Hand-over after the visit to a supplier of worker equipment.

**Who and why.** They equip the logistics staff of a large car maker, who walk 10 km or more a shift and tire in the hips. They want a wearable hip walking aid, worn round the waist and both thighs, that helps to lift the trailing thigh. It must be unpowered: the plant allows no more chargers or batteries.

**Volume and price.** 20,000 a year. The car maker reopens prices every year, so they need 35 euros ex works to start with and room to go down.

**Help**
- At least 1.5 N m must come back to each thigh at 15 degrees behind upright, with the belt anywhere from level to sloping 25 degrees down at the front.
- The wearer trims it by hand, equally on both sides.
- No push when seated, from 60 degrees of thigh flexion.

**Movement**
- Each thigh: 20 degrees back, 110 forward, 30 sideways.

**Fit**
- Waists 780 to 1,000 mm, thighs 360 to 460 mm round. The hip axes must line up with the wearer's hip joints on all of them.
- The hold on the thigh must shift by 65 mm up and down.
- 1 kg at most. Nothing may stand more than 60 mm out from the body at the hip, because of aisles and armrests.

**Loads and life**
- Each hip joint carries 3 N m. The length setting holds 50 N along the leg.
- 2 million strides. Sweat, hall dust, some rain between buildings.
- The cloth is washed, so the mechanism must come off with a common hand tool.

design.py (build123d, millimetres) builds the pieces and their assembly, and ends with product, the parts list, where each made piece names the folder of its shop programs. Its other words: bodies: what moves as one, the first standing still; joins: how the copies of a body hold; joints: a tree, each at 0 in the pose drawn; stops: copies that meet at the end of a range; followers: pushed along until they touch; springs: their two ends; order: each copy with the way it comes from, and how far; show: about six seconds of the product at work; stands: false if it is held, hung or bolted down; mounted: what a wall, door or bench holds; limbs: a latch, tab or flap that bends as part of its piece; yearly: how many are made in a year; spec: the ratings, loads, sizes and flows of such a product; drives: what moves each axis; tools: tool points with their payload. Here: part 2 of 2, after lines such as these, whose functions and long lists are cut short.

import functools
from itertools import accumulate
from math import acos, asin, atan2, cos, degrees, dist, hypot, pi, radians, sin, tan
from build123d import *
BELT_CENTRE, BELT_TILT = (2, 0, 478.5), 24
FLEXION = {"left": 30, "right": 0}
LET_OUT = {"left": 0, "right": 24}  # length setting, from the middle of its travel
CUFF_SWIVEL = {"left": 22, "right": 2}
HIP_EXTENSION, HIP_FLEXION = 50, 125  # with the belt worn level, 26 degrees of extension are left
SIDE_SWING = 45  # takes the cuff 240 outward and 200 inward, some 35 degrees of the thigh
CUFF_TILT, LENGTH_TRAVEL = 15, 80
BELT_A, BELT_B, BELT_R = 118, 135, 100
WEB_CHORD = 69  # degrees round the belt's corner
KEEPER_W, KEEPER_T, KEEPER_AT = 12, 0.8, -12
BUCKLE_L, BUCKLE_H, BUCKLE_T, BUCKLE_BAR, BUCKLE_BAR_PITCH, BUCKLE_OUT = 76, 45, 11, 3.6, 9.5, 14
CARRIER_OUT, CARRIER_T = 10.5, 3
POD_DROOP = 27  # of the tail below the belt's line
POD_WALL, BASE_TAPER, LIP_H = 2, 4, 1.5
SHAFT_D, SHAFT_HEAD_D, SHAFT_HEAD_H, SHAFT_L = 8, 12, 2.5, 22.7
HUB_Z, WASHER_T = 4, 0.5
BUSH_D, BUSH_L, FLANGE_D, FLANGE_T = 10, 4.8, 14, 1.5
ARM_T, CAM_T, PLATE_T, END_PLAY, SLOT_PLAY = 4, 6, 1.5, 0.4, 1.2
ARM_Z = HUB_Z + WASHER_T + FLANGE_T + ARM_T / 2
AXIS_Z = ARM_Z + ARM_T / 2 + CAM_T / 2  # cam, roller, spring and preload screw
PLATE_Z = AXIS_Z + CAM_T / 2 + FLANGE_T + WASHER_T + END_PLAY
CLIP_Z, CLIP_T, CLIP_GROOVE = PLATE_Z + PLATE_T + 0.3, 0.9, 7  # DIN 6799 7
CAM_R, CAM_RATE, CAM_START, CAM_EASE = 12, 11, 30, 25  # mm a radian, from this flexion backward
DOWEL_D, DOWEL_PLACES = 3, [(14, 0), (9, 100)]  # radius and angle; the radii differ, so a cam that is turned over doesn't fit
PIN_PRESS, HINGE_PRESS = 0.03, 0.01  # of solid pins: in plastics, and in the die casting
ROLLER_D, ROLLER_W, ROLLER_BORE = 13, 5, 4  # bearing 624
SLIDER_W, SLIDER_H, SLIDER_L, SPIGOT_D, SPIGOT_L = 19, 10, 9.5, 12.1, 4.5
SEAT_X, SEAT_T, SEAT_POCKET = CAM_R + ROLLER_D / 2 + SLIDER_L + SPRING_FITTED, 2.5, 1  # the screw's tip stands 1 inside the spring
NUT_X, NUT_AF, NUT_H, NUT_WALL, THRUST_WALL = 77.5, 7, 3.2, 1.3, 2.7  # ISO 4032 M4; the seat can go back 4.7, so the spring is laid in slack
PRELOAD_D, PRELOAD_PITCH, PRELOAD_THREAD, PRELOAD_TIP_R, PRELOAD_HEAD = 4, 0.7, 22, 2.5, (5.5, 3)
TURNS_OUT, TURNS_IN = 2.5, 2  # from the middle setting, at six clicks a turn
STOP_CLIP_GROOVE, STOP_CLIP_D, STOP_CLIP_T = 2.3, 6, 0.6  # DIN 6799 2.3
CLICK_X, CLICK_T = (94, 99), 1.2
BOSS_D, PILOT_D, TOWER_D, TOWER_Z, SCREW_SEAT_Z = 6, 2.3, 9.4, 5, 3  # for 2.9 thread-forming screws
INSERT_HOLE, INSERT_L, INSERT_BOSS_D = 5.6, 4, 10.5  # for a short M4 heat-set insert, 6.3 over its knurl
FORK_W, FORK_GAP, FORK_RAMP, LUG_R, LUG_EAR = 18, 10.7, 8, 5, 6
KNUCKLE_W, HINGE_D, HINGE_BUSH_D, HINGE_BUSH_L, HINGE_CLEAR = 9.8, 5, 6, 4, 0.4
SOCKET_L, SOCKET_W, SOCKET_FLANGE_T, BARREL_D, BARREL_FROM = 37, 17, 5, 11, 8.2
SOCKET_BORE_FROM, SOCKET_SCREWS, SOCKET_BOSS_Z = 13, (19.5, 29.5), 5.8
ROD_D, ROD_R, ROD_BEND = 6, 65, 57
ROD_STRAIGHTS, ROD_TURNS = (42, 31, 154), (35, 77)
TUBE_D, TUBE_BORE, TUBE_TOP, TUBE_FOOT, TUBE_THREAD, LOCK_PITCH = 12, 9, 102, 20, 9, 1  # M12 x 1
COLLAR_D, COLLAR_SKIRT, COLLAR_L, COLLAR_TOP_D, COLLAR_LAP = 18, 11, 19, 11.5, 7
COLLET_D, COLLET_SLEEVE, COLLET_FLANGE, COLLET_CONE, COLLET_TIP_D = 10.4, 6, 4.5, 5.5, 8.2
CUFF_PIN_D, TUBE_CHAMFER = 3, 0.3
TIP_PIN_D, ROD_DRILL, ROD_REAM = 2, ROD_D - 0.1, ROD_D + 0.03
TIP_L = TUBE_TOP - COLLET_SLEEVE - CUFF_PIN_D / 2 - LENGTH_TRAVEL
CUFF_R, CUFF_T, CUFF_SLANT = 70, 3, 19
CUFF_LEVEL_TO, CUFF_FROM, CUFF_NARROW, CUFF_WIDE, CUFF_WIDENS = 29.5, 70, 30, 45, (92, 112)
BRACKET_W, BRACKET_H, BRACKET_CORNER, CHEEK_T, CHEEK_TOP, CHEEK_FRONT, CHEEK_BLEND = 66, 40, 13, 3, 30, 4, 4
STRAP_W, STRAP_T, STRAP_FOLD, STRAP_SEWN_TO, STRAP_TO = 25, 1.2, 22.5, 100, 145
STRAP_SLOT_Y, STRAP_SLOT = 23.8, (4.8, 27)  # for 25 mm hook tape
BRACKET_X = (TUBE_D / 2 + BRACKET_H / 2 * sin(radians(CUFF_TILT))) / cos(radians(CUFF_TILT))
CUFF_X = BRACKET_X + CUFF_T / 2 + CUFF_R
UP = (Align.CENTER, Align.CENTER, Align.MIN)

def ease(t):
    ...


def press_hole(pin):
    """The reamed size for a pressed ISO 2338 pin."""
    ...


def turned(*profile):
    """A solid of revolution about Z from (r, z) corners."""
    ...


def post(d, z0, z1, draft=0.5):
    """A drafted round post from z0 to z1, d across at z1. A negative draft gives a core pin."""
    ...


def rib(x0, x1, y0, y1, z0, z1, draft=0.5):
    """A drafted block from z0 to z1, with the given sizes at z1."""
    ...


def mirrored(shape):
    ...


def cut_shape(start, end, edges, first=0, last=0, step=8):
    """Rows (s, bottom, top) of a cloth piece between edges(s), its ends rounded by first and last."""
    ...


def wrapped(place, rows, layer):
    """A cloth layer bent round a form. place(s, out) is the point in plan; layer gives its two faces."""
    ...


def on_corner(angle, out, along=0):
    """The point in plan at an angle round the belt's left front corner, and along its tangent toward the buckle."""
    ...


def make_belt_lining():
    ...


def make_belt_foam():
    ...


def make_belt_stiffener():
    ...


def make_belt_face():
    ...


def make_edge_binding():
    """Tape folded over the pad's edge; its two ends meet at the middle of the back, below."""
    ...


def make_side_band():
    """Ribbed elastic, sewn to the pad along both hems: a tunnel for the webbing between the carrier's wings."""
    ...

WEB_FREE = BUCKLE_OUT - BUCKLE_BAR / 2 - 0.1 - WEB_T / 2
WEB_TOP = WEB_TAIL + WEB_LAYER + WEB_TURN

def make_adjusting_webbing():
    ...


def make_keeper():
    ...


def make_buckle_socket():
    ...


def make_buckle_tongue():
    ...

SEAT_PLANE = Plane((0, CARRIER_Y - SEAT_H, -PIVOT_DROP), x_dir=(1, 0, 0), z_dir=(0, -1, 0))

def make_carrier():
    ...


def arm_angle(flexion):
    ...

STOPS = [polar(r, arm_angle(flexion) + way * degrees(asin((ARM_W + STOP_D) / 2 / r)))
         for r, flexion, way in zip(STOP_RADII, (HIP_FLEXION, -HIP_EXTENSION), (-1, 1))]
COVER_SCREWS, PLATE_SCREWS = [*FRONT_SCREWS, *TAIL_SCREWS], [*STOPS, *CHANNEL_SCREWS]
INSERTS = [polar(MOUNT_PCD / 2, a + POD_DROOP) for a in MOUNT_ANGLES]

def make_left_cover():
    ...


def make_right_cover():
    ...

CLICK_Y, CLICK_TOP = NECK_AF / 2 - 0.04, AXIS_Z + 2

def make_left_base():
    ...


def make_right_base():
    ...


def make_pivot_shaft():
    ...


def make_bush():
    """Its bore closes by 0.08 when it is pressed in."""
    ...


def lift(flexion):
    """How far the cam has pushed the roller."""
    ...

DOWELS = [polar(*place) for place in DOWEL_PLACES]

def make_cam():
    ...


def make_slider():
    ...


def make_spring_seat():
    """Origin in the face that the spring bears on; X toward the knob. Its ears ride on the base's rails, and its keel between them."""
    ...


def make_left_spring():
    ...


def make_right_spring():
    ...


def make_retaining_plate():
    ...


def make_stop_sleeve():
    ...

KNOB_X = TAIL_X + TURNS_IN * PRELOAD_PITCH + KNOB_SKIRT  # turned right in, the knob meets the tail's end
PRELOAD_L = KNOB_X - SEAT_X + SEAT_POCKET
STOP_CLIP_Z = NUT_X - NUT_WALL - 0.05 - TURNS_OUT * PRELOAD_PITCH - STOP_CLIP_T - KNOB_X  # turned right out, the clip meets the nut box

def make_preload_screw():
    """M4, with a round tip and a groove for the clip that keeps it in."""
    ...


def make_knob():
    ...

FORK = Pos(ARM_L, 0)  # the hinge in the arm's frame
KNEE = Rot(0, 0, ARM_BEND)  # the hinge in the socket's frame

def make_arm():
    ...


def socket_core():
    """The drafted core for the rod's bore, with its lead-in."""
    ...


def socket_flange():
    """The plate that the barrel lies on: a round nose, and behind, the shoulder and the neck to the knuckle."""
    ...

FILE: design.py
def socket_casting():
    """Origin on its pin; X along the rod, Z away from the body."""
    r, half, round_end = LUG_R - 0.2, KNUCKLE_W / 2, BARREL_D / 2
    knuckle = KNEE * Rot(90, 0, 0) * turned((0, -half), (r - 1.2, -half), (r, 1.2 - half), (r, half - 1.2), (r - 1.2, half), (0, half))
    flange, boss, pin, core = socket_flange(), post(6.2, 0, -SOCKET_BOSS_Z, 2), post(3.1, -SOCKET_BOSS_Z, 0, 2), socket_core()
    with BuildPart() as part:
        with BuildSketch(Plane.XZ) as barrel:
            with BuildLine():
                RadiusArc((BARREL_FROM, 0), (BARREL_FROM + round_end, round_end), round_end)
                Polyline((BARREL_FROM + round_end, round_end), (SOCKET_L, round_end), (SOCKET_L, 0), (BARREL_FROM, 0))
            make_face()
            fillet(barrel.vertices().group_by(Axis.X)[-1].sort_by(Axis.Y)[-1], 1.5)
        revolve(axis=Axis.X)
        add([flange, knuckle])
        with Locations([(x, 0) for x in SOCKET_SCREWS]):
            add(boss)
            add(pin, mode=Mode.SUBTRACT)
        add(core, mode=Mode.SUBTRACT)
    return part.part


@functools.cache
def make_left_socket():
    casting, floor = socket_casting(), SOCKET_BORE_FROM - 0.5
    bore = Rot(0, 90, 0) * turned((0, floor - 0.3 * ROD_DRILL), (ROD_DRILL / 2, floor), (ROD_DRILL / 2, SOCKET_BORE_FROM),
                                  (ROD_REAM / 2, SOCKET_BORE_FROM), (ROD_REAM / 2, SOCKET_L), (0, SOCKET_L))
    with BuildPart() as part:
        add(casting)
        add(bore, mode=Mode.SUBTRACT)
        with Locations(KNEE * Rot(90, 0, 0)):
            Cylinder((HINGE_D - HINGE_PRESS) / 2, KNUCKLE_W, mode=Mode.SUBTRACT)  # ISO 2338 m6
    return part.part


def make_right_socket():
    return mirrored(make_left_socket())


ROD_TOWARD = Vector(0, 0, -1)  # toward the body, before the first turn


@functools.cache
def rod_path():
    """The left rod's centre line in the socket's frame, and the plane of its lower end."""
    at, heading, toward, edges = Vector(SOCKET_BORE_FROM, 0, 0), Vector(1, 0, 0), ROD_TOWARD, []
    for length, turn in zip(ROD_STRAIGHTS, (*ROD_TURNS, None)):
        edges.append(Edge.make_line(at, at + heading * length))
        at += heading * length
        if turn is not None:
            toward = toward.rotate(Axis((0, 0, 0), heading), turn)
            axis, centre = Axis((0, 0, 0), heading.cross(toward)), at + toward * ROD_R
            points = [centre + (at - centre).rotate(axis, ROD_BEND * t) for t in (0, 0.5, 1)]
            edges.append(Edge.make_three_point_arc(*points))
            at, heading, toward = points[-1], heading.rotate(axis, ROD_BEND), toward.rotate(axis, ROD_BEND)
    return Wire(edges), Plane(at, x_dir=Vector(0, 0, 1).cross(heading), z_dir=-heading)


@functools.cache
def make_left_rod():
    (path, end), hole = rod_path(), tip_pin_hole()
    with BuildPart() as part:
        with BuildSketch(Plane.YZ.offset(SOCKET_BORE_FROM)):
            Circle(ROD_D / 2)
        sweep(path=path)
        chamfer([f.outer_wire().edge() for f in part.faces().filter_by(GeomType.PLANE)], 0.4)
        with Locations([(x, 0) for x in SOCKET_SCREWS]):
            Cylinder(3 / 2, 2 * ROD_D, mode=Mode.SUBTRACT)  # M3
        add(end * hole, mode=Mode.SUBTRACT)
    return part.part


def make_right_rod():
    return mirrored(make_left_rod())


def tip_moulding():
    """Guides the rod in the tube and keeps it from pulling out. Origin on the rod's end"""
    r, core = TUBE_BORE / 2 - 0.15, ROD_DRILL / 2
    return turned((core - 0.15, 0), (r - 0.7, 0), (r - 0.14, 0.6), (r, TIP_L), (core + 0.4, TIP_L), (core - 0.02, TIP_L - 0.4))


def tip_pin_hole():
    return Pos(0, 0, TIP_L / 2) * Rot(0, 90, 0) * post(press_hole(TIP_PIN_D), -TUBE_BORE, TUBE_BORE, 0)


def make_rod_tip():
    moulding, hole = tip_moulding(), tip_pin_hole()
    with BuildPart() as part:
        add(moulding)
        Cylinder(ROD_REAM / 2, TIP_L, align=UP, mode=Mode.SUBTRACT)
        add(hole, mode=Mode.SUBTRACT)
    return part.part


def make_tube():
    with BuildPart() as part:
        with BuildSketch(Plane.XY.offset(-TUBE_FOOT)):
            Circle(TUBE_D / 2)
            Circle(TUBE_BORE / 2, mode=Mode.SUBTRACT)
        extrude(amount=TUBE_FOOT + TUBE_TOP)
        ends = part.edges().filter_by(GeomType.CIRCLE).group_by(Axis.Z)
        chamfer([*ends[0], ends[-1].sort_by(SortBy.RADIUS)[0]], TUBE_CHAMFER)
        chamfer(part.edges().filter_by(GeomType.CIRCLE).group_by(Axis.Z)[-1].sort_by(SortBy.RADIUS)[-1], 2 * TUBE_CHAMFER)
        Cylinder(CUFF_PIN_D / 2 + 0.05, 2 * TUBE_D, rotation=(90, 0, 0), mode=Mode.SUBTRACT)
    return part.part


def make_tube_plug():
    r, barb, head = TUBE_BORE / 2 + 0.1, TUBE_BORE / 2 + 0.3, TUBE_D / 2 - 0.3
    return turned((0, -1.8), (head - 1.2, -1.8), (head, -0.6), (head, 0), (r, 0), (r - 0.05, 2.6), (barb, 3.2), (r - 0.5, 5.6),
                  (r - 1.4, 5.6), (r - 1.55, 0), (0, 0))


def collet_bore():
    bore, top = ROD_D / 2, COLLET_FLANGE + COLLET_CONE
    return turned((0, -COLLET_SLEEVE), (bore + 0.4, -COLLET_SLEEVE), (bore + 0.17, 0.5 - COLLET_SLEEVE), (bore + 0.1, 1.5),
                  (bore - 0.02, top - 5), (bore - 0.02, top), (0, top))


def make_collet():
    """Four fingers that the collar's cone closes on the rod. Origin on the tube's end"""
    sleeve, top = TUBE_BORE / 2 + 0.04, COLLET_FLANGE + COLLET_CONE
    blank = turned((0, -COLLET_SLEEVE), (sleeve - 0.3, -COLLET_SLEEVE), (sleeve, 0.5 - COLLET_SLEEVE), (sleeve, 0), (COLLET_D / 2 + 0.05, 0),
                   (COLLET_D / 2, COLLET_FLANGE), (COLLET_TIP_D / 2, top), (0, top))
    bore, slit = collet_bore(), rib(-COLLET_D, COLLET_D, -0.75, 0.75, 1.5, top + 1, -1)
    with BuildPart() as part:
        add(blank)
        add(bore, mode=Mode.SUBTRACT)
        with PolarLocations(0, 2, angular_range=180):
            add(slit, mode=Mode.SUBTRACT)
    return part.part


COLLAR_TOP, COLLAR_THREAD = COLLAR_L - COLLAR_LAP, COLLAR_LAP + 1.5 * LOCK_PITCH


def collar_core():
    """The cored hole: a drafted bore for the tap, the cone that closes the collet, and the rod's way out."""
    slope, core = (COLLET_D - COLLET_TIP_D) / 2 / COLLET_CONE, (TUBE_D - LOCK_PITCH) / 2
    cone = lambda z: (COLLET_D / 2 - slope * (z - COLLET_FLANGE), z)
    return turned((0, -COLLAR_LAP), (core + 0.09, -COLLAR_LAP), cone(COLLET_FLANGE - (core - COLLET_D / 2) / slope), cone(COLLAR_TOP - 1),
                  (ROD_D / 2 + 0.3, COLLAR_TOP - 1), (ROD_D / 2 + 0.3, COLLAR_TOP), (0, COLLAR_TOP))


def collar_moulding():
    """Origin on the tube's end."""
    r, step = COLLAR_D / 2, COLLAR_SKIRT - COLLAR_LAP
    outside = turned((0, -COLLAR_LAP), (r, -COLLAR_LAP), (r - 0.2, step), (r - 1.2, step + 0.9), (r - 1.7, COLLAR_TOP - 3.5),
                     (COLLAR_TOP_D / 2, COLLAR_TOP - 0.8), (COLLAR_TOP_D / 2 - 1, COLLAR_TOP), (0, COLLAR_TOP))
    core = collar_core()
    with BuildPart() as part:
        add(outside)
        add(core, mode=Mode.SUBTRACT)
    return part.part


def make_collar():
    moulding = collar_moulding()
    with BuildPart() as part:
        add(moulding)
        with Locations((0, 0, -COLLAR_LAP)):
            Cylinder(TUBE_D / 2, COLLAR_THREAD, align=UP, mode=Mode.SUBTRACT)  # M12 x 1
    return part.part


# ---------------------------------------------------------------- cuff


def on_cuff(s, out):
    """The point in plan at s round the cuff from the bracket's middle."""
    return CUFF_X - (CUFF_R + out) * cos(s / CUFF_R), (CUFF_R + out) * sin(s / CUFF_R)


def round_cuff(angle):
    return CUFF_R * radians(angle)


def cuff_middle(s):
    """The cuff is cut curved, so that it lies square to the thigh while the tube slants."""
    behind_bracket = CUFF_R * max(cos(radians(CUFF_LEVEL_TO)) - cos(s / CUFF_R), 0)
    from_end = min(s, 2 * pi * CUFF_R - s) - round_cuff(CUFF_LEVEL_TO)
    return -tan(radians(CUFF_SLANT)) * behind_bracket * ease(from_end / 20)


def cuff_band_rows(step=5):
    def edges(s):
        angle = 180 - abs(180 - degrees(s / CUFF_R))
        half = (CUFF_NARROW + (CUFF_WIDE - CUFF_NARROW) * ease((angle - CUFF_WIDENS[0]) / (CUFF_WIDENS[1] - CUFF_WIDENS[0]))) / 2
        return cuff_middle(s) - half, cuff_middle(s) + half
    return cut_shape(round_cuff(CUFF_FROM), round_cuff(360 - CUFF_FROM), edges, 8, 8, step)


def make_cuff_band():
    with BuildPart() as part:
        add(wrapped(on_cuff, cuff_band_rows(), (-CUFF_T / 2, CUFF_T / 2)))
    return part.part


STRAP_FLAT = 1.5  # straight on each side of the fold


def strap_rows(step=5):
    """The inner leg, free for 57 from the slot and then sewn inside the band, and the outer one, whose end hooks on the band or on the strap itself."""
    edges = lambda s: (cuff_middle(s) - STRAP_W / 2, cuff_middle(s) + STRAP_W / 2)
    return [cut_shape(round_cuff(STRAP_FOLD), round_cuff(end), edges, 0, r, step) for end, r in ((STRAP_SEWN_TO, 0), (STRAP_TO, STRAP_W / 2 - 0.5))]


@functools.cache
def make_right_hand_strap():
    inner, outer = strap_rows()
    half, out = CUFF_T / 2, CUFF_T / 2 + STRAP_T
    legs = [wrapped(on_cuff, inner, (-out, -half)), wrapped(on_cuff, outer, (half, out))]
    with BuildPart() as part:
        with BuildSketch(Pos(on_cuff(round_cuff(STRAP_FOLD), 0)) * Rot(0, 0, 90 - STRAP_FOLD)):
            SlotCenterToCenter(2 * STRAP_FLAT, 2 * out)
            SlotCenterToCenter(2 * STRAP_FLAT, 2 * half, mode=Mode.SUBTRACT)
            Rectangle(10, 10, align=(Align.MIN, Align.CENTER), mode=Mode.SUBTRACT)
        extrude(amount=STRAP_W / 2, both=True)
        add(legs)
    return part.part


def make_left_hand_strap():
    return mirrored(make_right_hand_strap())


CHEEK_Y = TUBE_D / 2 + 0.15
CHEEK_SLOPE = [(-1, CHEEK_TOP), (BRACKET_X + 1.5, BRACKET_H / 2 - 0.5)]


def bracket_moulding():
    back = BRACKET_X + CUFF_T + CUFF_R * (1 - cos(asin(BRACKET_W / 2 / CUFF_R))) + 1
    root = CHEEK_Y + CHEEK_T - 0.1
    blend_x = CUFF_X - ((CUFF_R + CUFF_T / 2 + CHEEK_BLEND) ** 2 - (root + CHEEK_BLEND) ** 2) ** 0.5
    slabs = [Rot(0, -90, 0) * rib(-BRACKET_H, BRACKET_H, side * (CHEEK_Y + 0.15), side * (CHEEK_Y + CHEEK_T - 0.15), -back, CHEEK_FRONT + 1)
             for side in (1, -1)]
    with BuildPart() as cheeks:
        with BuildSketch(Plane.XZ) as profile:
            Polygon((BRACKET_X + 1.5, 0.5 - BRACKET_H / 2), *reversed(CHEEK_SLOPE),
                    (-CHEEK_FRONT, CHEEK_TOP - 10), (-CHEEK_FRONT, 1.5 - BRACKET_H / 2), align=None)
            fillet(profile.vertices().group_by(Axis.X)[0], 3)
        extrude(amount=BRACKET_W / 2, both=True)
        add(Part() + slabs, mode=Mode.INTERSECT)
    with BuildPart() as part:
        with BuildSketch(Plane.YZ.offset(back)):
            RectangleRounded(BRACKET_W, BRACKET_H + 0.3, BRACKET_CORNER)
            with GridLocations(2 * STRAP_SLOT_Y, 0, 2, 1):
                RectangleRounded(*STRAP_SLOT, 1, mode=Mode.SUBTRACT)
        extrude(amount=BRACKET_X - CHEEK_BLEND - back, taper=0.7)
        with BuildSketch():
            for side in (1, -1):  # the cheeks' blends
                Polygon((blend_x, side * (root - 1)), (blend_x, side * (root + CHEEK_BLEND)), (CUFF_X, 0), align=None)
                with Locations((blend_x, side * (root + CHEEK_BLEND))):
                    Circle(CHEEK_BLEND + 0.05, mode=Mode.SUBTRACT)
            with Locations((CUFF_X, 0)):
                Circle(CUFF_R + CUFF_T / 2)
                Circle(CUFF_R - CUFF_T / 2, mode=Mode.SUBTRACT)
        extrude(amount=BRACKET_H, both=True, mode=Mode.INTERSECT)
        add(cheeks.part)
    return part.part


def make_cuff_bracket():
    moulding = bracket_moulding()
    with BuildPart() as part:
        add(moulding)
        Cylinder(press_hole(CUFF_PIN_D) / 2, BRACKET_W, rotation=(90, 0, 0), mode=Mode.SUBTRACT)
    return part.part


# ---------------------------------------------------------------- standard parts


def ring(bore, outside, height):
    return turned((bore / 2, 0), (outside / 2, 0), (outside / 2, height), (bore / 2, height))


def dowel(d, length):
    r, c, h = d / 2, d / 10, length / 2
    return turned((0, 0), (r - c, 0), (r, c), (r, 2 * h - c), (r - c, 2 * h), (0, 2 * h))


def button_screw(d, length):
    r, k = 0.95 * d, 0.55 * d
    blank = turned((0, -length), (0.39 * d, -length), (d / 2, 0.12 * d - length), (d / 2, 0), (r, 0), (r, 0.15 * k), (0.9 * r, 0.4 * k), (0.41 * r, k), (0, k))
    with BuildPart() as part:
        add(blank)
        with BuildSketch(Plane.XY.offset(k)):
            RegularPolygon(0.32 * d, 6, major_radius=False)
        extrude(amount=-0.6 * k, mode=Mode.SUBTRACT)
    return part.part


def tapping_screw():
    blank = turned((0, -9.5), (0.3, -9.5), (1.45, -7.2), (1.45, 0), (2.75, 0), (2.75, 1.4), (1.8, 2.4), (0, 2.4))
    with BuildPart() as part:
        add(blank)
        with BuildSketch(Plane.XY.offset(2.4)):
            Rectangle(3, 0.7)
            Rectangle(0.7, 3)
        extrude(amount=-1.5, mode=Mode.SUBTRACT)
    return part.part


def preload_nut():
    with BuildPart() as part:
        with BuildSketch():
            RegularPolygon(NUT_AF / 2, 6, major_radius=False)
            Circle(PRELOAD_D / 2, mode=Mode.SUBTRACT)
        extrude(amount=NUT_H)
    return part.part


def e_clip(groove, outside, thickness):
    with BuildPart() as part:
        with BuildSketch():
            Circle(outside / 2)
            Circle(groove / 2, mode=Mode.SUBTRACT)
            Rectangle(outside, 0.83 * groove, align=(Align.MIN, Align.CENTER), mode=Mode.SUBTRACT)
        extrude(amount=thickness)
    return part.part


# ---------------------------------------------------------------- places

BELT = Pos(BELT_CENTRE) * Rot(0, -BELT_TILT, 0)
BUCKLE = BELT * Pos(-BELT_A - BUCKLE_OUT, 0, 0)
SIDES = ("left", "right")
ALONG_X = Rot(0, 90, 0)
FLIP = Rot(180, 0, 0)


def sided(place, side):
    """A place on the left, or its mirror image for a piece that is mirrored in, or symmetric about, its own XZ."""
    if side == "left":
        return place
    plane = Plane(place)
    return Location(Plane(*((v.X, -v.Y, v.Z) for v in (plane.origin, plane.x_dir, plane.z_dir))))


class Leg:
    """The frames of one side, from the pod down to the cuff."""

    def __init__(self, side):
        self.side = side
        pod = BELT * Location(SEAT_PLANE) * Rot(0, 0, -POD_DROOP)
        arm = pod * Pos(0, 0, ARM_Z) * Rot(0, 0, arm_angle(FLEXION[side]))
        socket = arm * FORK * KNEE.inverse()
        tip = socket * Location(rod_path()[1])
        down = CUFF_PIN_D / 2 + LENGTH_TRAVEL / 2 + LET_OUT[side]
        upright = Plane(tip * Pos(0, 0, -down))
        rearward = Vector(0, 1, 0).cross(upright.z_dir)
        tube = Location(Plane(upright.origin, x_dir=rearward, z_dir=upright.z_dir)) * Rot(0, 0, CUFF_SWIVEL[side])
        self.frames = dict(belt=BELT, pod=pod, arm=arm, hinge=arm * FORK, socket=socket, tip=tip, tube=tube,
                           axis=pod * Pos(0, 0, AXIS_Z),
                           slider=pod * Pos(CAM_R + ROLLER_D / 2 + lift(FLEXION[side]), 0, AXIS_Z),
                           knob=pod * Pos(KNOB_X, 0, AXIS_Z) * ALONG_X)

    def at(self, frame, *offset, turn=Location()):
        return sided(self.frames[frame] * Pos(*offset or (0, 0, 0)) * turn, self.side)

    def flat(self, frame, z=0):
        """For a flat piece that is turned over on the right side."""
        return self.at(frame, 0, 0, z) * (FLIP if self.side == "right" else Location())

    def point(self, frame, *offset):
        return [round(v, 4) for v in self.at(frame, *offset).position]

    def way(self, frame, *direction):
        return [round(v, 6) for v in self.at(frame, *direction).position - self.at(frame).position]


LEGS = LEFT, RIGHT = [Leg(side) for side in SIDES]
KEEPER = Location(Plane(on_corner(WEB_CHORD, (WEB_FREE + WEB_TOP) / 2, KEEPER_AT), x_dir=(0, 0, -1), z_dir=(-cos(radians(WEB_CHORD)), sin(radians(WEB_CHORD)), 0)))
ACROSS = Rot(90, 0, 0)

if __name__ == "__main__":
    stiffener, side_band, keeper, carrier = make_belt_stiffener(), make_side_band(), make_keeper(), make_carrier()
    shaft, bush, cam, arm, slider, seat = make_pivot_shaft(), make_bush(), make_cam(), make_arm(), make_slider(), make_spring_seat()
    plate, sleeve, knob, bolt, tip = make_retaining_plate(), make_stop_sleeve(), make_knob(), make_preload_screw(), make_rod_tip()
    tube, plug, collet, collar = make_tube(), make_tube_plug(), make_collet(), make_collar()
    bracket, cuff_band, right_strap, left_strap = make_cuff_bracket(), make_cuff_band(), make_right_hand_strap(), make_left_hand_strap()
    insert, mount_screw, rod_screw, tapping = ring(4, INSERT_HOLE, INSERT_L), button_screw(4, 8), button_screw(3, 8), tapping_screw()
    washer, nut, hinge_bush = ring(SHAFT_D + 0.1, FLANGE_D, WASHER_T), preload_nut(), ring(HINGE_D + 0.04, HINGE_BUSH_D + 0.06, HINGE_BUSH_L)
    clip, stop_clip = e_clip(CLIP_GROOVE, 2 * CLIP_GROOVE, CLIP_T), e_clip(STOP_CLIP_GROOVE, STOP_CLIP_D, STOP_CLIP_T)
    inner_ring, outer_ring = ring(ROLLER_BORE, 6.9, ROLLER_W), ring(7.4, ROLLER_D, ROLLER_W)
    cam_dowel, roller_pin, hinge_pin = ring(DOWEL_D - 1.1, DOWEL_D, 10), dowel(ROLLER_BORE, 10), dowel(HINGE_D, FORK_W)
    tip_pin, cuff_pin = dowel(TIP_PIN_D, 8), dowel(CUFF_PIN_D, 18)
    assembly = Compound(children=[
        BELT * make_belt_lining(),  # Belt lining-1
        BELT * make_belt_foam(),  # Belt foam-1
        *[BELT * turn * stiffener for turn in (Location(), FLIP)],  # Belt stiffener
        BELT * make_belt_face(),  # Belt face-1
        BELT * make_edge_binding(),  # Edge binding-1
        *[BELT * turn * side_band for turn in (Location(), FLIP)],  # Side band
        BELT * make_adjusting_webbing(),  # Adjusting webbing-1
        *[BELT * turn * KEEPER * keeper for turn in (Location(), FLIP)],  # Keeper
        BUCKLE * make_buckle_socket(),  # Buckle socket-1
        BUCKLE * make_buckle_tongue(),  # Buckle tongue-1
        *[BELT * Rot(0, 0, angle) * carrier for angle in (0, 180)],  # Carrier
        LEFT.at("pod") * make_left_base(),  # Left base-1
        RIGHT.at("pod") * make_right_base(),  # Right base-1
        LEFT.at("pod") * make_left_cover(),  # Left cover-1
        RIGHT.at("pod") * make_right_cover(),  # Right cover-1
        *[leg.at("pod", *at, 0) * insert for leg in LEGS for at in INSERTS],  # Insert
        *[leg.at("pod", *at, -CARRIER_T, turn=FLIP) * mount_screw for leg in LEGS for at in INSERTS],  # Mount screw
        *[leg.at("pod", *at, SCREW_SEAT_Z, turn=FLIP) * tapping for leg in LEGS for at in COVER_SCREWS],  # Cover screw
        *[leg.at("pod", *at, TOWER_Z) * sleeve for leg in LEGS for at in STOPS],  # Stop sleeve
        *[leg.at("pod") * shaft for leg in LEGS],  # Pivot shaft
        *[leg.at("pod", 0, 0, z) * washer for leg in LEGS for z in (HUB_Z, PLATE_Z - WASHER_T)],  # Thrust washer
        *[leg.flat("arm") * arm for leg in LEGS],  # Arm
        *[leg.flat("arm", AXIS_Z - ARM_Z) * cam for leg in LEGS],  # Cam
        *[leg.at("arm", *at, -ARM_T / 2) * cam_dowel for leg in LEGS for at in DOWELS],  # Cam dowel
        *[leg.at("arm", 0, 0, z, turn=turn) * bush for leg in LEGS for z, turn in ((-ARM_T / 2, Location()), (ARM_T / 2 + CAM_T, FLIP))],  # Bush
        *[leg.at("slider") * slider for leg in LEGS],  # Slider
        *[leg.at("slider", 0, 0, -SLIDER_H / 2) * roller_pin for leg in LEGS],  # Roller pin
        *[leg.at("slider", 0, 0, -ROLLER_W / 2) * inner_ring for leg in LEGS],  # Roller inner ring
        *[leg.at("slider", 0, 0, -ROLLER_W / 2) * outer_ring for leg in LEGS],  # Roller outer ring
        LEFT.at("slider", SLIDER_L, 0, 0, turn=ALONG_X) * make_left_spring(),  # Left spring-1
        RIGHT.at("slider", SLIDER_L, 0, 0, turn=ALONG_X) * make_right_spring(),  # Right spring-1
        *[leg.at("axis", SEAT_X, 0, 0) * seat for leg in LEGS],  # Spring seat
        *[leg.at("axis", NUT_X, 0, 0, turn=ALONG_X) * nut for leg in LEGS],  # Preload nut
        *[leg.at("knob") * bolt for leg in LEGS],  # Preload screw
        *[leg.at("knob") * knob for leg in LEGS],  # Knob
        *[leg.at("knob", 0, 0, STOP_CLIP_Z) * stop_clip for leg in LEGS],  # Stop clip
        *[leg.flat("pod", PLATE_Z + PLATE_T / 2) * plate for leg in LEGS],  # Retaining plate
        *[leg.at("pod", *at, PLATE_Z + PLATE_T) * tapping for leg in LEGS for at in PLATE_SCREWS],  # Plate screw
        *[leg.at("pod", 0, 0, CLIP_Z) * clip for leg in LEGS],  # Shaft clip
        *[leg.at("hinge", 0, way * FORK_W / 2, 0, turn=Rot(90 * way, 0, 0)) * hinge_bush for leg in LEGS for way in (1, -1)],  # Hinge bush
        *[leg.at("hinge", 0, FORK_W / 2, 0, turn=ACROSS) * hinge_pin for leg in LEGS],  # Hinge pin
        LEFT.at("socket") * make_left_socket(),  # Left socket-1
        RIGHT.at("socket") * make_right_socket(),  # Right socket-1
        *[leg.at("socket", x, 0, -SOCKET_BOSS_Z, turn=FLIP) * rod_screw for leg in LEGS for x in SOCKET_SCREWS],  # Rod screw
        LEFT.at("socket") * make_left_rod(),  # Left rod-1
        RIGHT.at("socket") * make_right_rod(),  # Right rod-1
        *[leg.at("tip") * tip for leg in LEGS],  # Rod tip
        *[leg.at("tip", -4, 0, TIP_L / 2, turn=ALONG_X) * tip_pin for leg in LEGS],  # Tip pin
        *[leg.at("tube") * tube for leg in LEGS],  # Tube
        *[leg.at("tube", 0, 0, -TUBE_FOOT) * plug for leg in LEGS],  # Tube plug
        *[leg.at("tube", 0, 0, TUBE_TOP) * collet for leg in LEGS],  # Collet
        *[leg.at("tube", 0, 0, TUBE_TOP) * collar for leg in LEGS],  # Collar
        *[leg.at("tube", 0, 9, 0, turn=ACROSS) * cuff_pin for leg in LEGS],  # Cuff pin
        *[leg.at("tube") * bracket for leg in LEGS],  # Cuff bracket
        *[leg.at("tube") * cuff_band for leg in LEGS],  # Cuff band
        *[leg.at("tube") * right_strap for leg in LEGS],  # Right-hand strap
        *[leg.at("tube") * left_strap for leg in LEGS],  # Left-hand strap
    ])


def pair(name, n, count=1):
    """The copies of a piece on side n (0 left, 1 right)."""
    return [f"{name}-{n * count + k + 1}" for k in range(count)]


def made(folder, material, finish, **more):
    return {"folder": folder, "material": material, "finish": finish, **more}


ROSE, BLACK, CLOTH = "#cfa99c paint", "#18181a plastic", "#141416 fabric"
PIECES = {
    "Belt lining": made("belt_lining", "fabric", CLOTH),
    "Belt foam": made("belt_foam", "foam", "#303032 foam"),
    "Belt stiffener": made("belt_stiffener", "PP", "white plastic", flexible=True),
    "Belt face": made("belt_face", "fabric", CLOTH),
    "Edge binding": {"bought": "nylon binding tape 25 mm", "material": "fabric", "finish": "#1c1c22 fabric", "grams": 14},
    "Side band": {"bought": "ribbed elastic webbing 45 mm", "material": "fabric", "finish": "#1c1c1e fabric", "grams": 3},
    "Adjusting webbing": made("adjusting_webbing", "fabric", "#222222 fabric"),
    "Keeper": made("keeper", "fabric", "#2a2a2a fabric"),
    "Buckle socket": {"bought": "dual-adjust side-release buckle 38 mm", "material": "acetal (POM)", "finish": "#2c2c30 plastic", "grams": 9},
    "Buckle tongue": {"bought": "dual-adjust side-release buckle 38 mm", "material": "acetal (POM)", "finish": "#2c2c30 plastic", "grams": 8},
    "Carrier": made("carrier", "PA6-GF30", BLACK),
    "Left base": made("left_base", "PA6-GF30", ROSE),
    "Right base": made("right_base", "PA6-GF30", ROSE),
    "Left cover": made("left_cover", "ABS", ROSE),
    "Right cover": made("right_cover", "ABS", ROSE),
    "Insert": {"bought": "knurled heat-set insert M4 x 4, 6.3 outside, for a 5.6 hole", "material": "brass C360", "finish": "brass", "grams": 0.5,
               "threads": [{"male": False, "d": 4, "pitch": 0.7, "from": [0, 0, 0], "to": [0, 0, INSERT_L]}]},
    "Mount screw": {"bought": "ISO7380 M4x8"},  # frees the pod for the wash; has a locking patch
    "Cover screw": {"bought": "TAPPING 2.9x9.5"},
    "Stop sleeve": made("stop_sleeve", "TPU", "black rubber"),
    "Pivot shaft": made("pivot_shaft", "cold-heading steel C10C", "zinc steel"),
    "Thrust washer": {"bought": "shim washer DIN 988 8 x 14 x 0.5", "material": "spring steel", "finish": "steel", "grams": 0.4},
    "Arm": made("arm", "aluminium A380", "#18181a paint"),
    "Cam": made("cam", "sintered steel", "blackened steel"),
    "Cam dowel": {"bought": "coiled spring pin ISO 8750 3 x 10", "material": "spring steel", "finish": "steel", "grams": 0.3},
    "Bush": made("bush", "acetal (POM)", "white plastic"),
    "Slider": made("slider", "acetal (POM)", "white plastic"),
    "Roller pin": {"bought": "ISO2338 4x10"},
    "Roller inner ring": {"bought": "BEARING 624"},
    "Roller outer ring": {"bought": "BEARING 624"},
    "Left spring": made("left_spring", "spring steel", "steel"),  # one spring serves both sides; named by its fitted length
    "Right spring": made("right_spring", "spring steel", "steel"),
    "Spring seat": made("spring_seat", "PA6-GF30", BLACK),
    "Preload nut": {"bought": "ISO4032 M4"},
    "Preload screw": made("preload_screw", "cold-heading steel C10C", "zinc steel", threads=[
        {"male": True, "d": PRELOAD_D, "pitch": PRELOAD_PITCH, "from": [0, 0, 1 - PRELOAD_L], "to": [0, 0, PRELOAD_THREAD - PRELOAD_L]}]),
    "Stop clip": {"bought": "DIN6799 2.3"},
    "Knob": made("knob", "ABS", ROSE),
    "Retaining plate": made("retaining_plate", "steel DC01", "zinc steel"),
    "Plate screw": {"bought": "TAPPING 2.9x9.5"},
    "Shaft clip": {"bought": "DIN6799 7"},
    "Hinge bush": {"bought": "dry-running polymer sleeve bearing 5 x 6 x 4", "material": "PA6", "finish": "#303032 plastic", "grams": 0.1},
    "Hinge pin": {"bought": "ISO2338 5x18"},
    "Left socket": made("left_socket", "aluminium A380", "#18181a paint"),
    "Right socket": made("right_socket", "aluminium A380", "#18181a paint"),
    "Rod screw": {"bought": "ISO7380 M3x8"},  # has a locking patch
    **{f"{side} rod": made(f"{side.lower()}_rod", "aluminium 7075-T6", "black anodised", threads=[
        {"male": False, "d": 3, "pitch": 0.5, "from": [x, 0, -ROD_D / 2], "to": [x, 0, ROD_D / 2]} for x in SOCKET_SCREWS]) for side in ("Left", "Right")},
    "Rod tip": made("rod_tip", "acetal (POM)", "white plastic"),
    "Tip pin": {"bought": "ISO2338 2x8"},
    "Tube": made("tube", "aluminium 6061-T6", "black anodised", threads=[
        {"male": True, "d": TUBE_D, "pitch": LOCK_PITCH, "from": [0, 0, TUBE_TOP], "to": [0, 0, TUBE_TOP - TUBE_THREAD]}]),
    "Tube plug": made("tube_plug", "TPE", "black rubber"),
    "Collet": made("collet", "PA6", BLACK),
    "Collar": made("collar", "acetal (POM)", BLACK, threads=[
        {"male": False, "d": TUBE_D, "pitch": LOCK_PITCH, "from": [0, 0, -COLLAR_LAP], "to": [0, 0, 1.5]}]),

    "Cuff pin": {"bought": "end-knurled hinge pin 3 x 18", "material": "stainless steel 303", "finish": "steel", "grams": 1},
    "Cuff bracket": made("cuff_bracket", "PA6-GF30", "#232326 plastic"),
    "Cuff band": made("cuff_band", "fabric", CLOTH),  # loop cloth laminated on foam
    "Right-hand strap": made("right_hand_strap", "fabric", "#5c5c5c fabric"),  # both straps have loop on both faces and a hook tab at the free end
    "Left-hand strap": made("left_hand_strap", "fabric", "#5c5c5c fabric"),
}

bodies, joints, stops, followers, springs, limbs = {"belt": []}, [], [], [], [], []
WEBBING = "Adjusting webbing-1"
joins = [["Belt lining-1", "Belt foam-1", "sew"], ["Belt lining-1", "Edge binding-1", "sew"], ["Belt foam-1", "Edge binding-1", "sew"],
         ["Belt face-1", "Edge binding-1", "sew"], [WEBBING, "Belt face-1", "sew"],
         [WEBBING, "Buckle socket-1", "linked"], [WEBBING, "Buckle tongue-1", "linked"]]  # looped round the bars of the ladder locks
order = []

for n, leg in enumerate(LEGS):
    side, hand = leg.side, leg.side.title()
    one, some = lambda name: f"{name}-{n + 1}", lambda name, count: pair(name, n, count)
    base, cover, socket, rod, coil = (f"{hand} {name}-1" for name in ("base", "cover", "socket", "rod", "spring"))
    hip = [-HIP_EXTENSION - FLEXION[side], HIP_FLEXION - FLEXION[side]]
    length = [-LENGTH_TRAVEL / 2 - LET_OUT[side], LENGTH_TRAVEL / 2 - LET_OUT[side]]
    preload, mirror_y = [-360 * TURNS_OUT, 360 * TURNS_IN], 1 - 2 * n
    blade = [mirror_y * y for y in (CLICK_Y - 0.5, CLICK_Y + CLICK_T + 0.5)]
    bodies |= {
        f"{side} arm": [one("Arm"), one("Cam"), *some("Cam dowel", 2), *some("Bush", 2), *some("Hinge bush", 2)],
        f"{side} rod": [socket, one("Hinge pin"), rod, *some("Rod screw", 2), one("Rod tip"), one("Tip pin")],
        f"{side} tube": [one("Tube"), one("Tube plug"), one("Collet")],
        f"{side} collar": [one("Collar")],
        f"{side} cuff": [one("Cuff bracket"), one("Cuff pin"), one("Cuff band"), one("Right-hand strap"), one("Left-hand strap")],
        f"{side} slider": [one("Slider"), one("Roller pin"), one("Roller inner ring")],
        f"{side} roller": [one("Roller outer ring")],
        f"{side} seat": [one("Spring seat")],
        f"{side} knob": [one("Preload screw"), one("Knob"), one("Stop clip")]}
    # Hip, swing and tilt are free; the thigh in the cuff is the load that holds them
    joints += [
        {"name": f"{side} hip", "type": "hinge", "on": "belt", "moves": f"{side} arm", "at": leg.point("arm"), "axis": [0, 1, 0],
         "range": hip, "holds_by": "load"},
        {"name": f"{side} swing", "type": "hinge", "on": f"{side} arm", "moves": f"{side} rod", "at": leg.point("hinge"), "axis": leg.way("hinge", 0, 2 * n - 1, 0),
         "range": [-SIDE_SWING, SIDE_SWING], "after": {f"{SIDES[1 - n]} swing": 30}, "holds_by": "load"},
        {"name": f"{side} length", "type": "turn-slide", "on": f"{side} rod", "moves": f"{side} tube", "at": leg.point("tube"),
         "axis": leg.way("tube", 0, 0, -1), "range": {"slide": length, "turn": [-180, 180]}, "after": {f"{side} lock": 360}, "holds_by": [one("Collet"), rod]},
        {"name": f"{side} lock", "type": "screw", "on": f"{side} tube", "moves": f"{side} collar", "at": leg.point("tube", 0, 0, TUBE_TOP),
         "axis": leg.way("tube", 0, 0, 1), "pitch": LOCK_PITCH, "range": [0, 360 * (COLLAR_LAP + 1) / LOCK_PITCH], "comes_out": True},
        {"name": f"{side} tilt", "type": "hinge", "on": f"{side} tube", "moves": f"{side} cuff", "at": leg.point("tube"),
         "axis": leg.way("tube", 0, 1 - 2 * n, 0), "range": [-CUFF_TILT, CUFF_TILT], "holds_by": "load"},
        {"name": f"{side} slider", "type": "slide", "on": "belt", "moves": f"{side} slider", "at": leg.point("slider"), "axis": leg.way("pod", 1, 0, 0),
         "range": [-lift(FLEXION[side]), lift(-HIP_EXTENSION) - lift(FLEXION[side])]},
        {"name": f"{side} roller", "type": "hinge", "on": f"{side} slider", "moves": f"{side} roller", "at": leg.point("slider"), "axis": [0, 1, 0]},
        {"name": f"{side} preload", "type": "screw", "on": "belt", "moves": f"{side} knob", "at": leg.point("knob"), "axis": leg.way("pod", -1, 0, 0),
         "pitch": PRELOAD_PITCH, "range": preload, "holds_by": [f"{side} click", one("Knob")]},
        {"name": f"{side} seat", "type": "slide", "on": "belt", "moves": f"{side} seat", "at": leg.point("axis", SEAT_X, 0, 0), "axis": leg.way("pod", 1, 0, 0),
         "range": [-PRELOAD_PITCH * TURNS_IN, PRELOAD_PITCH * TURNS_OUT]}]
    limbs += [{"name": f"{side} click", "of": base, "at": leg.point("pod", sum(CLICK_X) / 2, CLICK_Y + CLICK_T / 2, POD_WALL + 1), "axis": leg.way("pod", -mirror_y, 0, 0), "range": [0, 4],
               "box": [[CLICK_X[0] - 0.5, min(blade), POD_WALL + 1], [CLICK_X[1] + 0.5, max(blade), CLICK_TOP + 0.5]]}]
    stops += [{"joint": f"{side} hip", "at": at, "between": [one("Arm"), sleeve]} for at, sleeve in zip(hip[::-1], some("Stop sleeve", 2))]
    stops += [{"joint": f"{side} {name}", "at": way * end, "between": between} for way in (1, -1)
              for name, end, between in (("swing", SIDE_SWING, [socket, one("Arm")]), ("tilt", CUFF_TILT, [one("Cuff bracket"), one("Tube")]))]
    stops += [{"joint": f"{side} preload", "at": at, "between": [one(name), base]} for at, name in zip(preload, ("Stop clip", "Knob"))]
    stops += [{"joint": f"{side} length.slide", "at": at, "between": between}
              for at, between in zip(length, ([rod, one("Cuff pin")], [one("Rod tip"), one("Collet")]))]
    followers += [{"joint": f"{side} slider", "between": [one("Roller outer ring"), one("Cam")], "toward": -1},
                  {"joint": f"{side} seat", "between": [one("Spring seat"), one("Preload screw")], "toward": 1},
                  {"joint": f"{side} click", "between": [f"{side} click", one("Knob")], "toward": -1}]
    springs += [{"copy": coil, "from": [f"{side} slider", leg.point("slider", SLIDER_L, 0, 0)], "to": [f"{side} seat", leg.point("axis", SEAT_X, 0, 0)]}]
    joins += [[one("Belt stiffener"), "Belt foam-1", "sew"], [one("Belt stiffener"), "Belt face-1", "sew"], [one("Side band"), "Belt face-1", "sew"],
              [one("Keeper"), WEBBING, "sew"],  # to the tail's end, which then can't run out of the buckle
              *([insert, base, "press"] for insert in some("Insert", 3)), *([sleeve, base, "press"] for sleeve in some("Stop sleeve", 2)),
              [one("Pivot shaft"), base, "press"], [one("Shaft clip"), one("Pivot shaft"), "snap"], [one("Stop clip"), one("Preload screw"), "snap"],
              *([pin, one(name), "press"] for pin in some("Cam dowel", 2) for name in ("Cam", "Arm")),
              *([b, one(name), "press"] for b, name in zip(some("Bush", 2), ("Arm", "Cam"))),
              *([b, one("Arm"), "press"] for b in some("Hinge bush", 2)), [one("Hinge pin"), socket, "press"],
              [one("Roller pin"), one("Slider"), "press"], [one("Roller inner ring"), one("Roller pin"), "press"],
              [one("Knob"), one("Preload screw"), "overmould"], [one("Tip pin"), rod, "press"], [one("Tip pin"), one("Rod tip"), "press"],
              [one("Tube plug"), one("Tube"), "press"], [one("Collet"), one("Tube"), "press"],
              [one("Cuff pin"), one("Cuff bracket"), "press"],
              *([one(strap), one(name), how] for strap in ("Right-hand strap", "Left-hand strap")
                for name, how in (("Cuff band", "sew"), ("Cuff bracket", "tie")))]  # looped through the slot and hooked back on the band

    def put(copies, frame=None, way=None, travel=30):
        step = {"put": [copies] if isinstance(copies, str) else copies}
        return step | {"from": leg.way(frame, *way), "travel": travel} if frame else step

    out, back, lower, upper = (0, 0, 1), (0, 0, -1), *some("Thrust washer", 2)
    order += [
        {"group": f"{side} rotor", "steps": [put(one("Cam")), put(some("Cam dowel", 2), "pod", back), put(one("Arm"), "pod", back),
                                             put(some("Bush", 2)[0], "pod", back), put(some("Bush", 2)[1], "pod", out),
                                             *(put(b, "hinge", (0, way, 0)) for b, way in zip(some("Hinge bush", 2), (1, -1)))]},
        {"group": f"{side} follower", "steps": [
            put(one("Slider")), put([one("Roller inner ring"), one("Roller outer ring")], "pod", (-1, 0, 0)), put(one("Roller pin"), "pod", out),
            put(coil, "pod", (1, 0, 0)), put(one("Spring seat"), "pod", (1, 0, 0))]},
        {"group": f"{side} adjuster", "steps": [put(one("Preload screw")), put(one("Knob"), "pod", (1, 0, 0))]},  # done in the mould
        {"group": f"{side} leg", "steps": [
            put(rod), put(socket, "socket", (-1, 0, 0), 40), put(some("Rod screw", 2), "socket", back),
            put(one("Collar"), "tube", back, 120), put(one("Collet"), "tube", back, 120), put(one("Rod tip"), "tube", back),
            put(one("Tip pin"), "tip", (1, 0, 0)), put(one("Tube"), "tube", back, 120), put(one("Tube plug"), "tube", back),
            put(one("Cuff bracket"), "tube", (1, 0, 0)), put(one("Cuff pin"), "tube", (0, 1, 0), 50),
            {"put": [one("Right-hand strap"), one("Left-hand strap")], "in_place": "threaded"},
            {"put": [one("Cuff band")], "in_place": "wound"}]},  # sewn flat to its straps, then wrapped round the thigh
        # The greased follower is laid in slack, with the arm forward against its stop and the seat back against the nut box;
        # the screw loads the spring only once the plate is on, and then takes its clip.
        {"group": f"{side} pod", "steps": [
            put(base), put(some("Insert", 3), "pod", back), put(one("Pivot shaft"), "pod", back), put(some("Stop sleeve", 2), "pod", out),
            put(lower, "pod", out), put(f"@{side} rotor", "pod", out),
            put(upper, "pod", out), put(f"@{side} follower", "pod", out), put(one("Preload nut"), "pod", out), put(one("Retaining plate"), "pod", out),
            put(some("Plate screw", 4), "pod", out), put(one("Shaft clip"), "pod", (-1, 0, 0), 15), put(f"@{side} adjuster", "pod", (1, 0, 0), 50),
            put(one("Stop clip"), "pod", out), put(cover, "pod", out, 40), put(some("Cover screw", 4), "pod", back), put(one("Carrier"), "pod", back, 60),
            put(some("Mount screw", 3), "pod", back), put(f"@{side} leg", "hinge", (1, 0, 0)), put(one("Hinge pin"), "hinge", (0, 1, 0))]}]

# The pad's layers are sewn flat and bend round the wearer. The webbing's middle is tacked to the flat pad, clear of the wings,
# and its free ends are threaded through wings, side bands, keepers and buckle; it is listed at its threading
order += [{"put": ["Belt lining-1"]}, *({"put": copies, "in_place": "wound"} for copies in (
              ["Belt foam-1"], pair("Belt stiffener", 0, 2), ["Belt face-1"], ["Edge binding-1"], pair("Side band", 0, 2))),
          *({"put": [f"@{leg.side} pod"], "from": leg.way("pod", 0, 0, 1), "travel": 250} for leg in LEGS),
          {"put": ["Buckle socket-1", "Buckle tongue-1"], "from": LEFT.way("belt", -1, 0, 0), "travel": 30},
          *({"put": copies, "in_place": "threaded"} for copies in ([WEBBING], pair("Keeper", 0, 2)))]


def stride(left, right, seconds, swing=0, tilt=0):
    move = {"left hip": left - FLEXION["left"], "right hip": right - FLEXION["right"],
            "left swing": swing, "right swing": swing, "left tilt": tilt, "right tilt": -tilt}
    return {"move": move, "seconds": seconds}


def both(joint, left, right, seconds):
    return {"move": {f"left {joint}": left, f"right {joint}": right}, "seconds": seconds}


product = {
    "name": "Walking booster, spring-driven hip aid",
    "yearly": 20000,
    "pieces": PIECES, "bodies": bodies, "joins": joins, "joints": joints, "stops": stops, "followers": followers, "springs": springs, "limbs": limbs, "order": order,
    "show": [both("lock", 360, 360, 0.3), both("length.slide", -16, -16 - LET_OUT["right"], 0.6), both("lock", 0, 0, 0.3), both("preload", 360, 360, 0.3),
             stride(-20, 35, 0.8, 2, -8), stride(35, -20, 0.8, 2, 8), stride(-20, 35, 0.8, 2, -8), stride(5, 5, 0.7, 20), stride(90, -5, 1, 5, 10), stride(30, 0, 0.8)],
    "tools": [{"on": f"Cuff bracket-{n + 1}", "at": leg.point("tube"), "payload_kg": 0} for n, leg in enumerate(LEGS)],  # it bears no body weight
    "drives": [],  # no motor or controller: the springs and the wearer move every axis
    "stands": False, "mounted": ["Belt lining-1"],  # on the wearer's waist
    "spec": {"grams": 850,
             "loads": [*({"joint": f"{side} hip", "newton_metres": 3} for side in SIDES),
                       *({"on": f"Tube-{n + 1}", "newtons": 50, "way": leg.way("tube", 0, 0, -1), "at": leg.point("tube")} for n, leg in enumerate(LEGS))]},
}
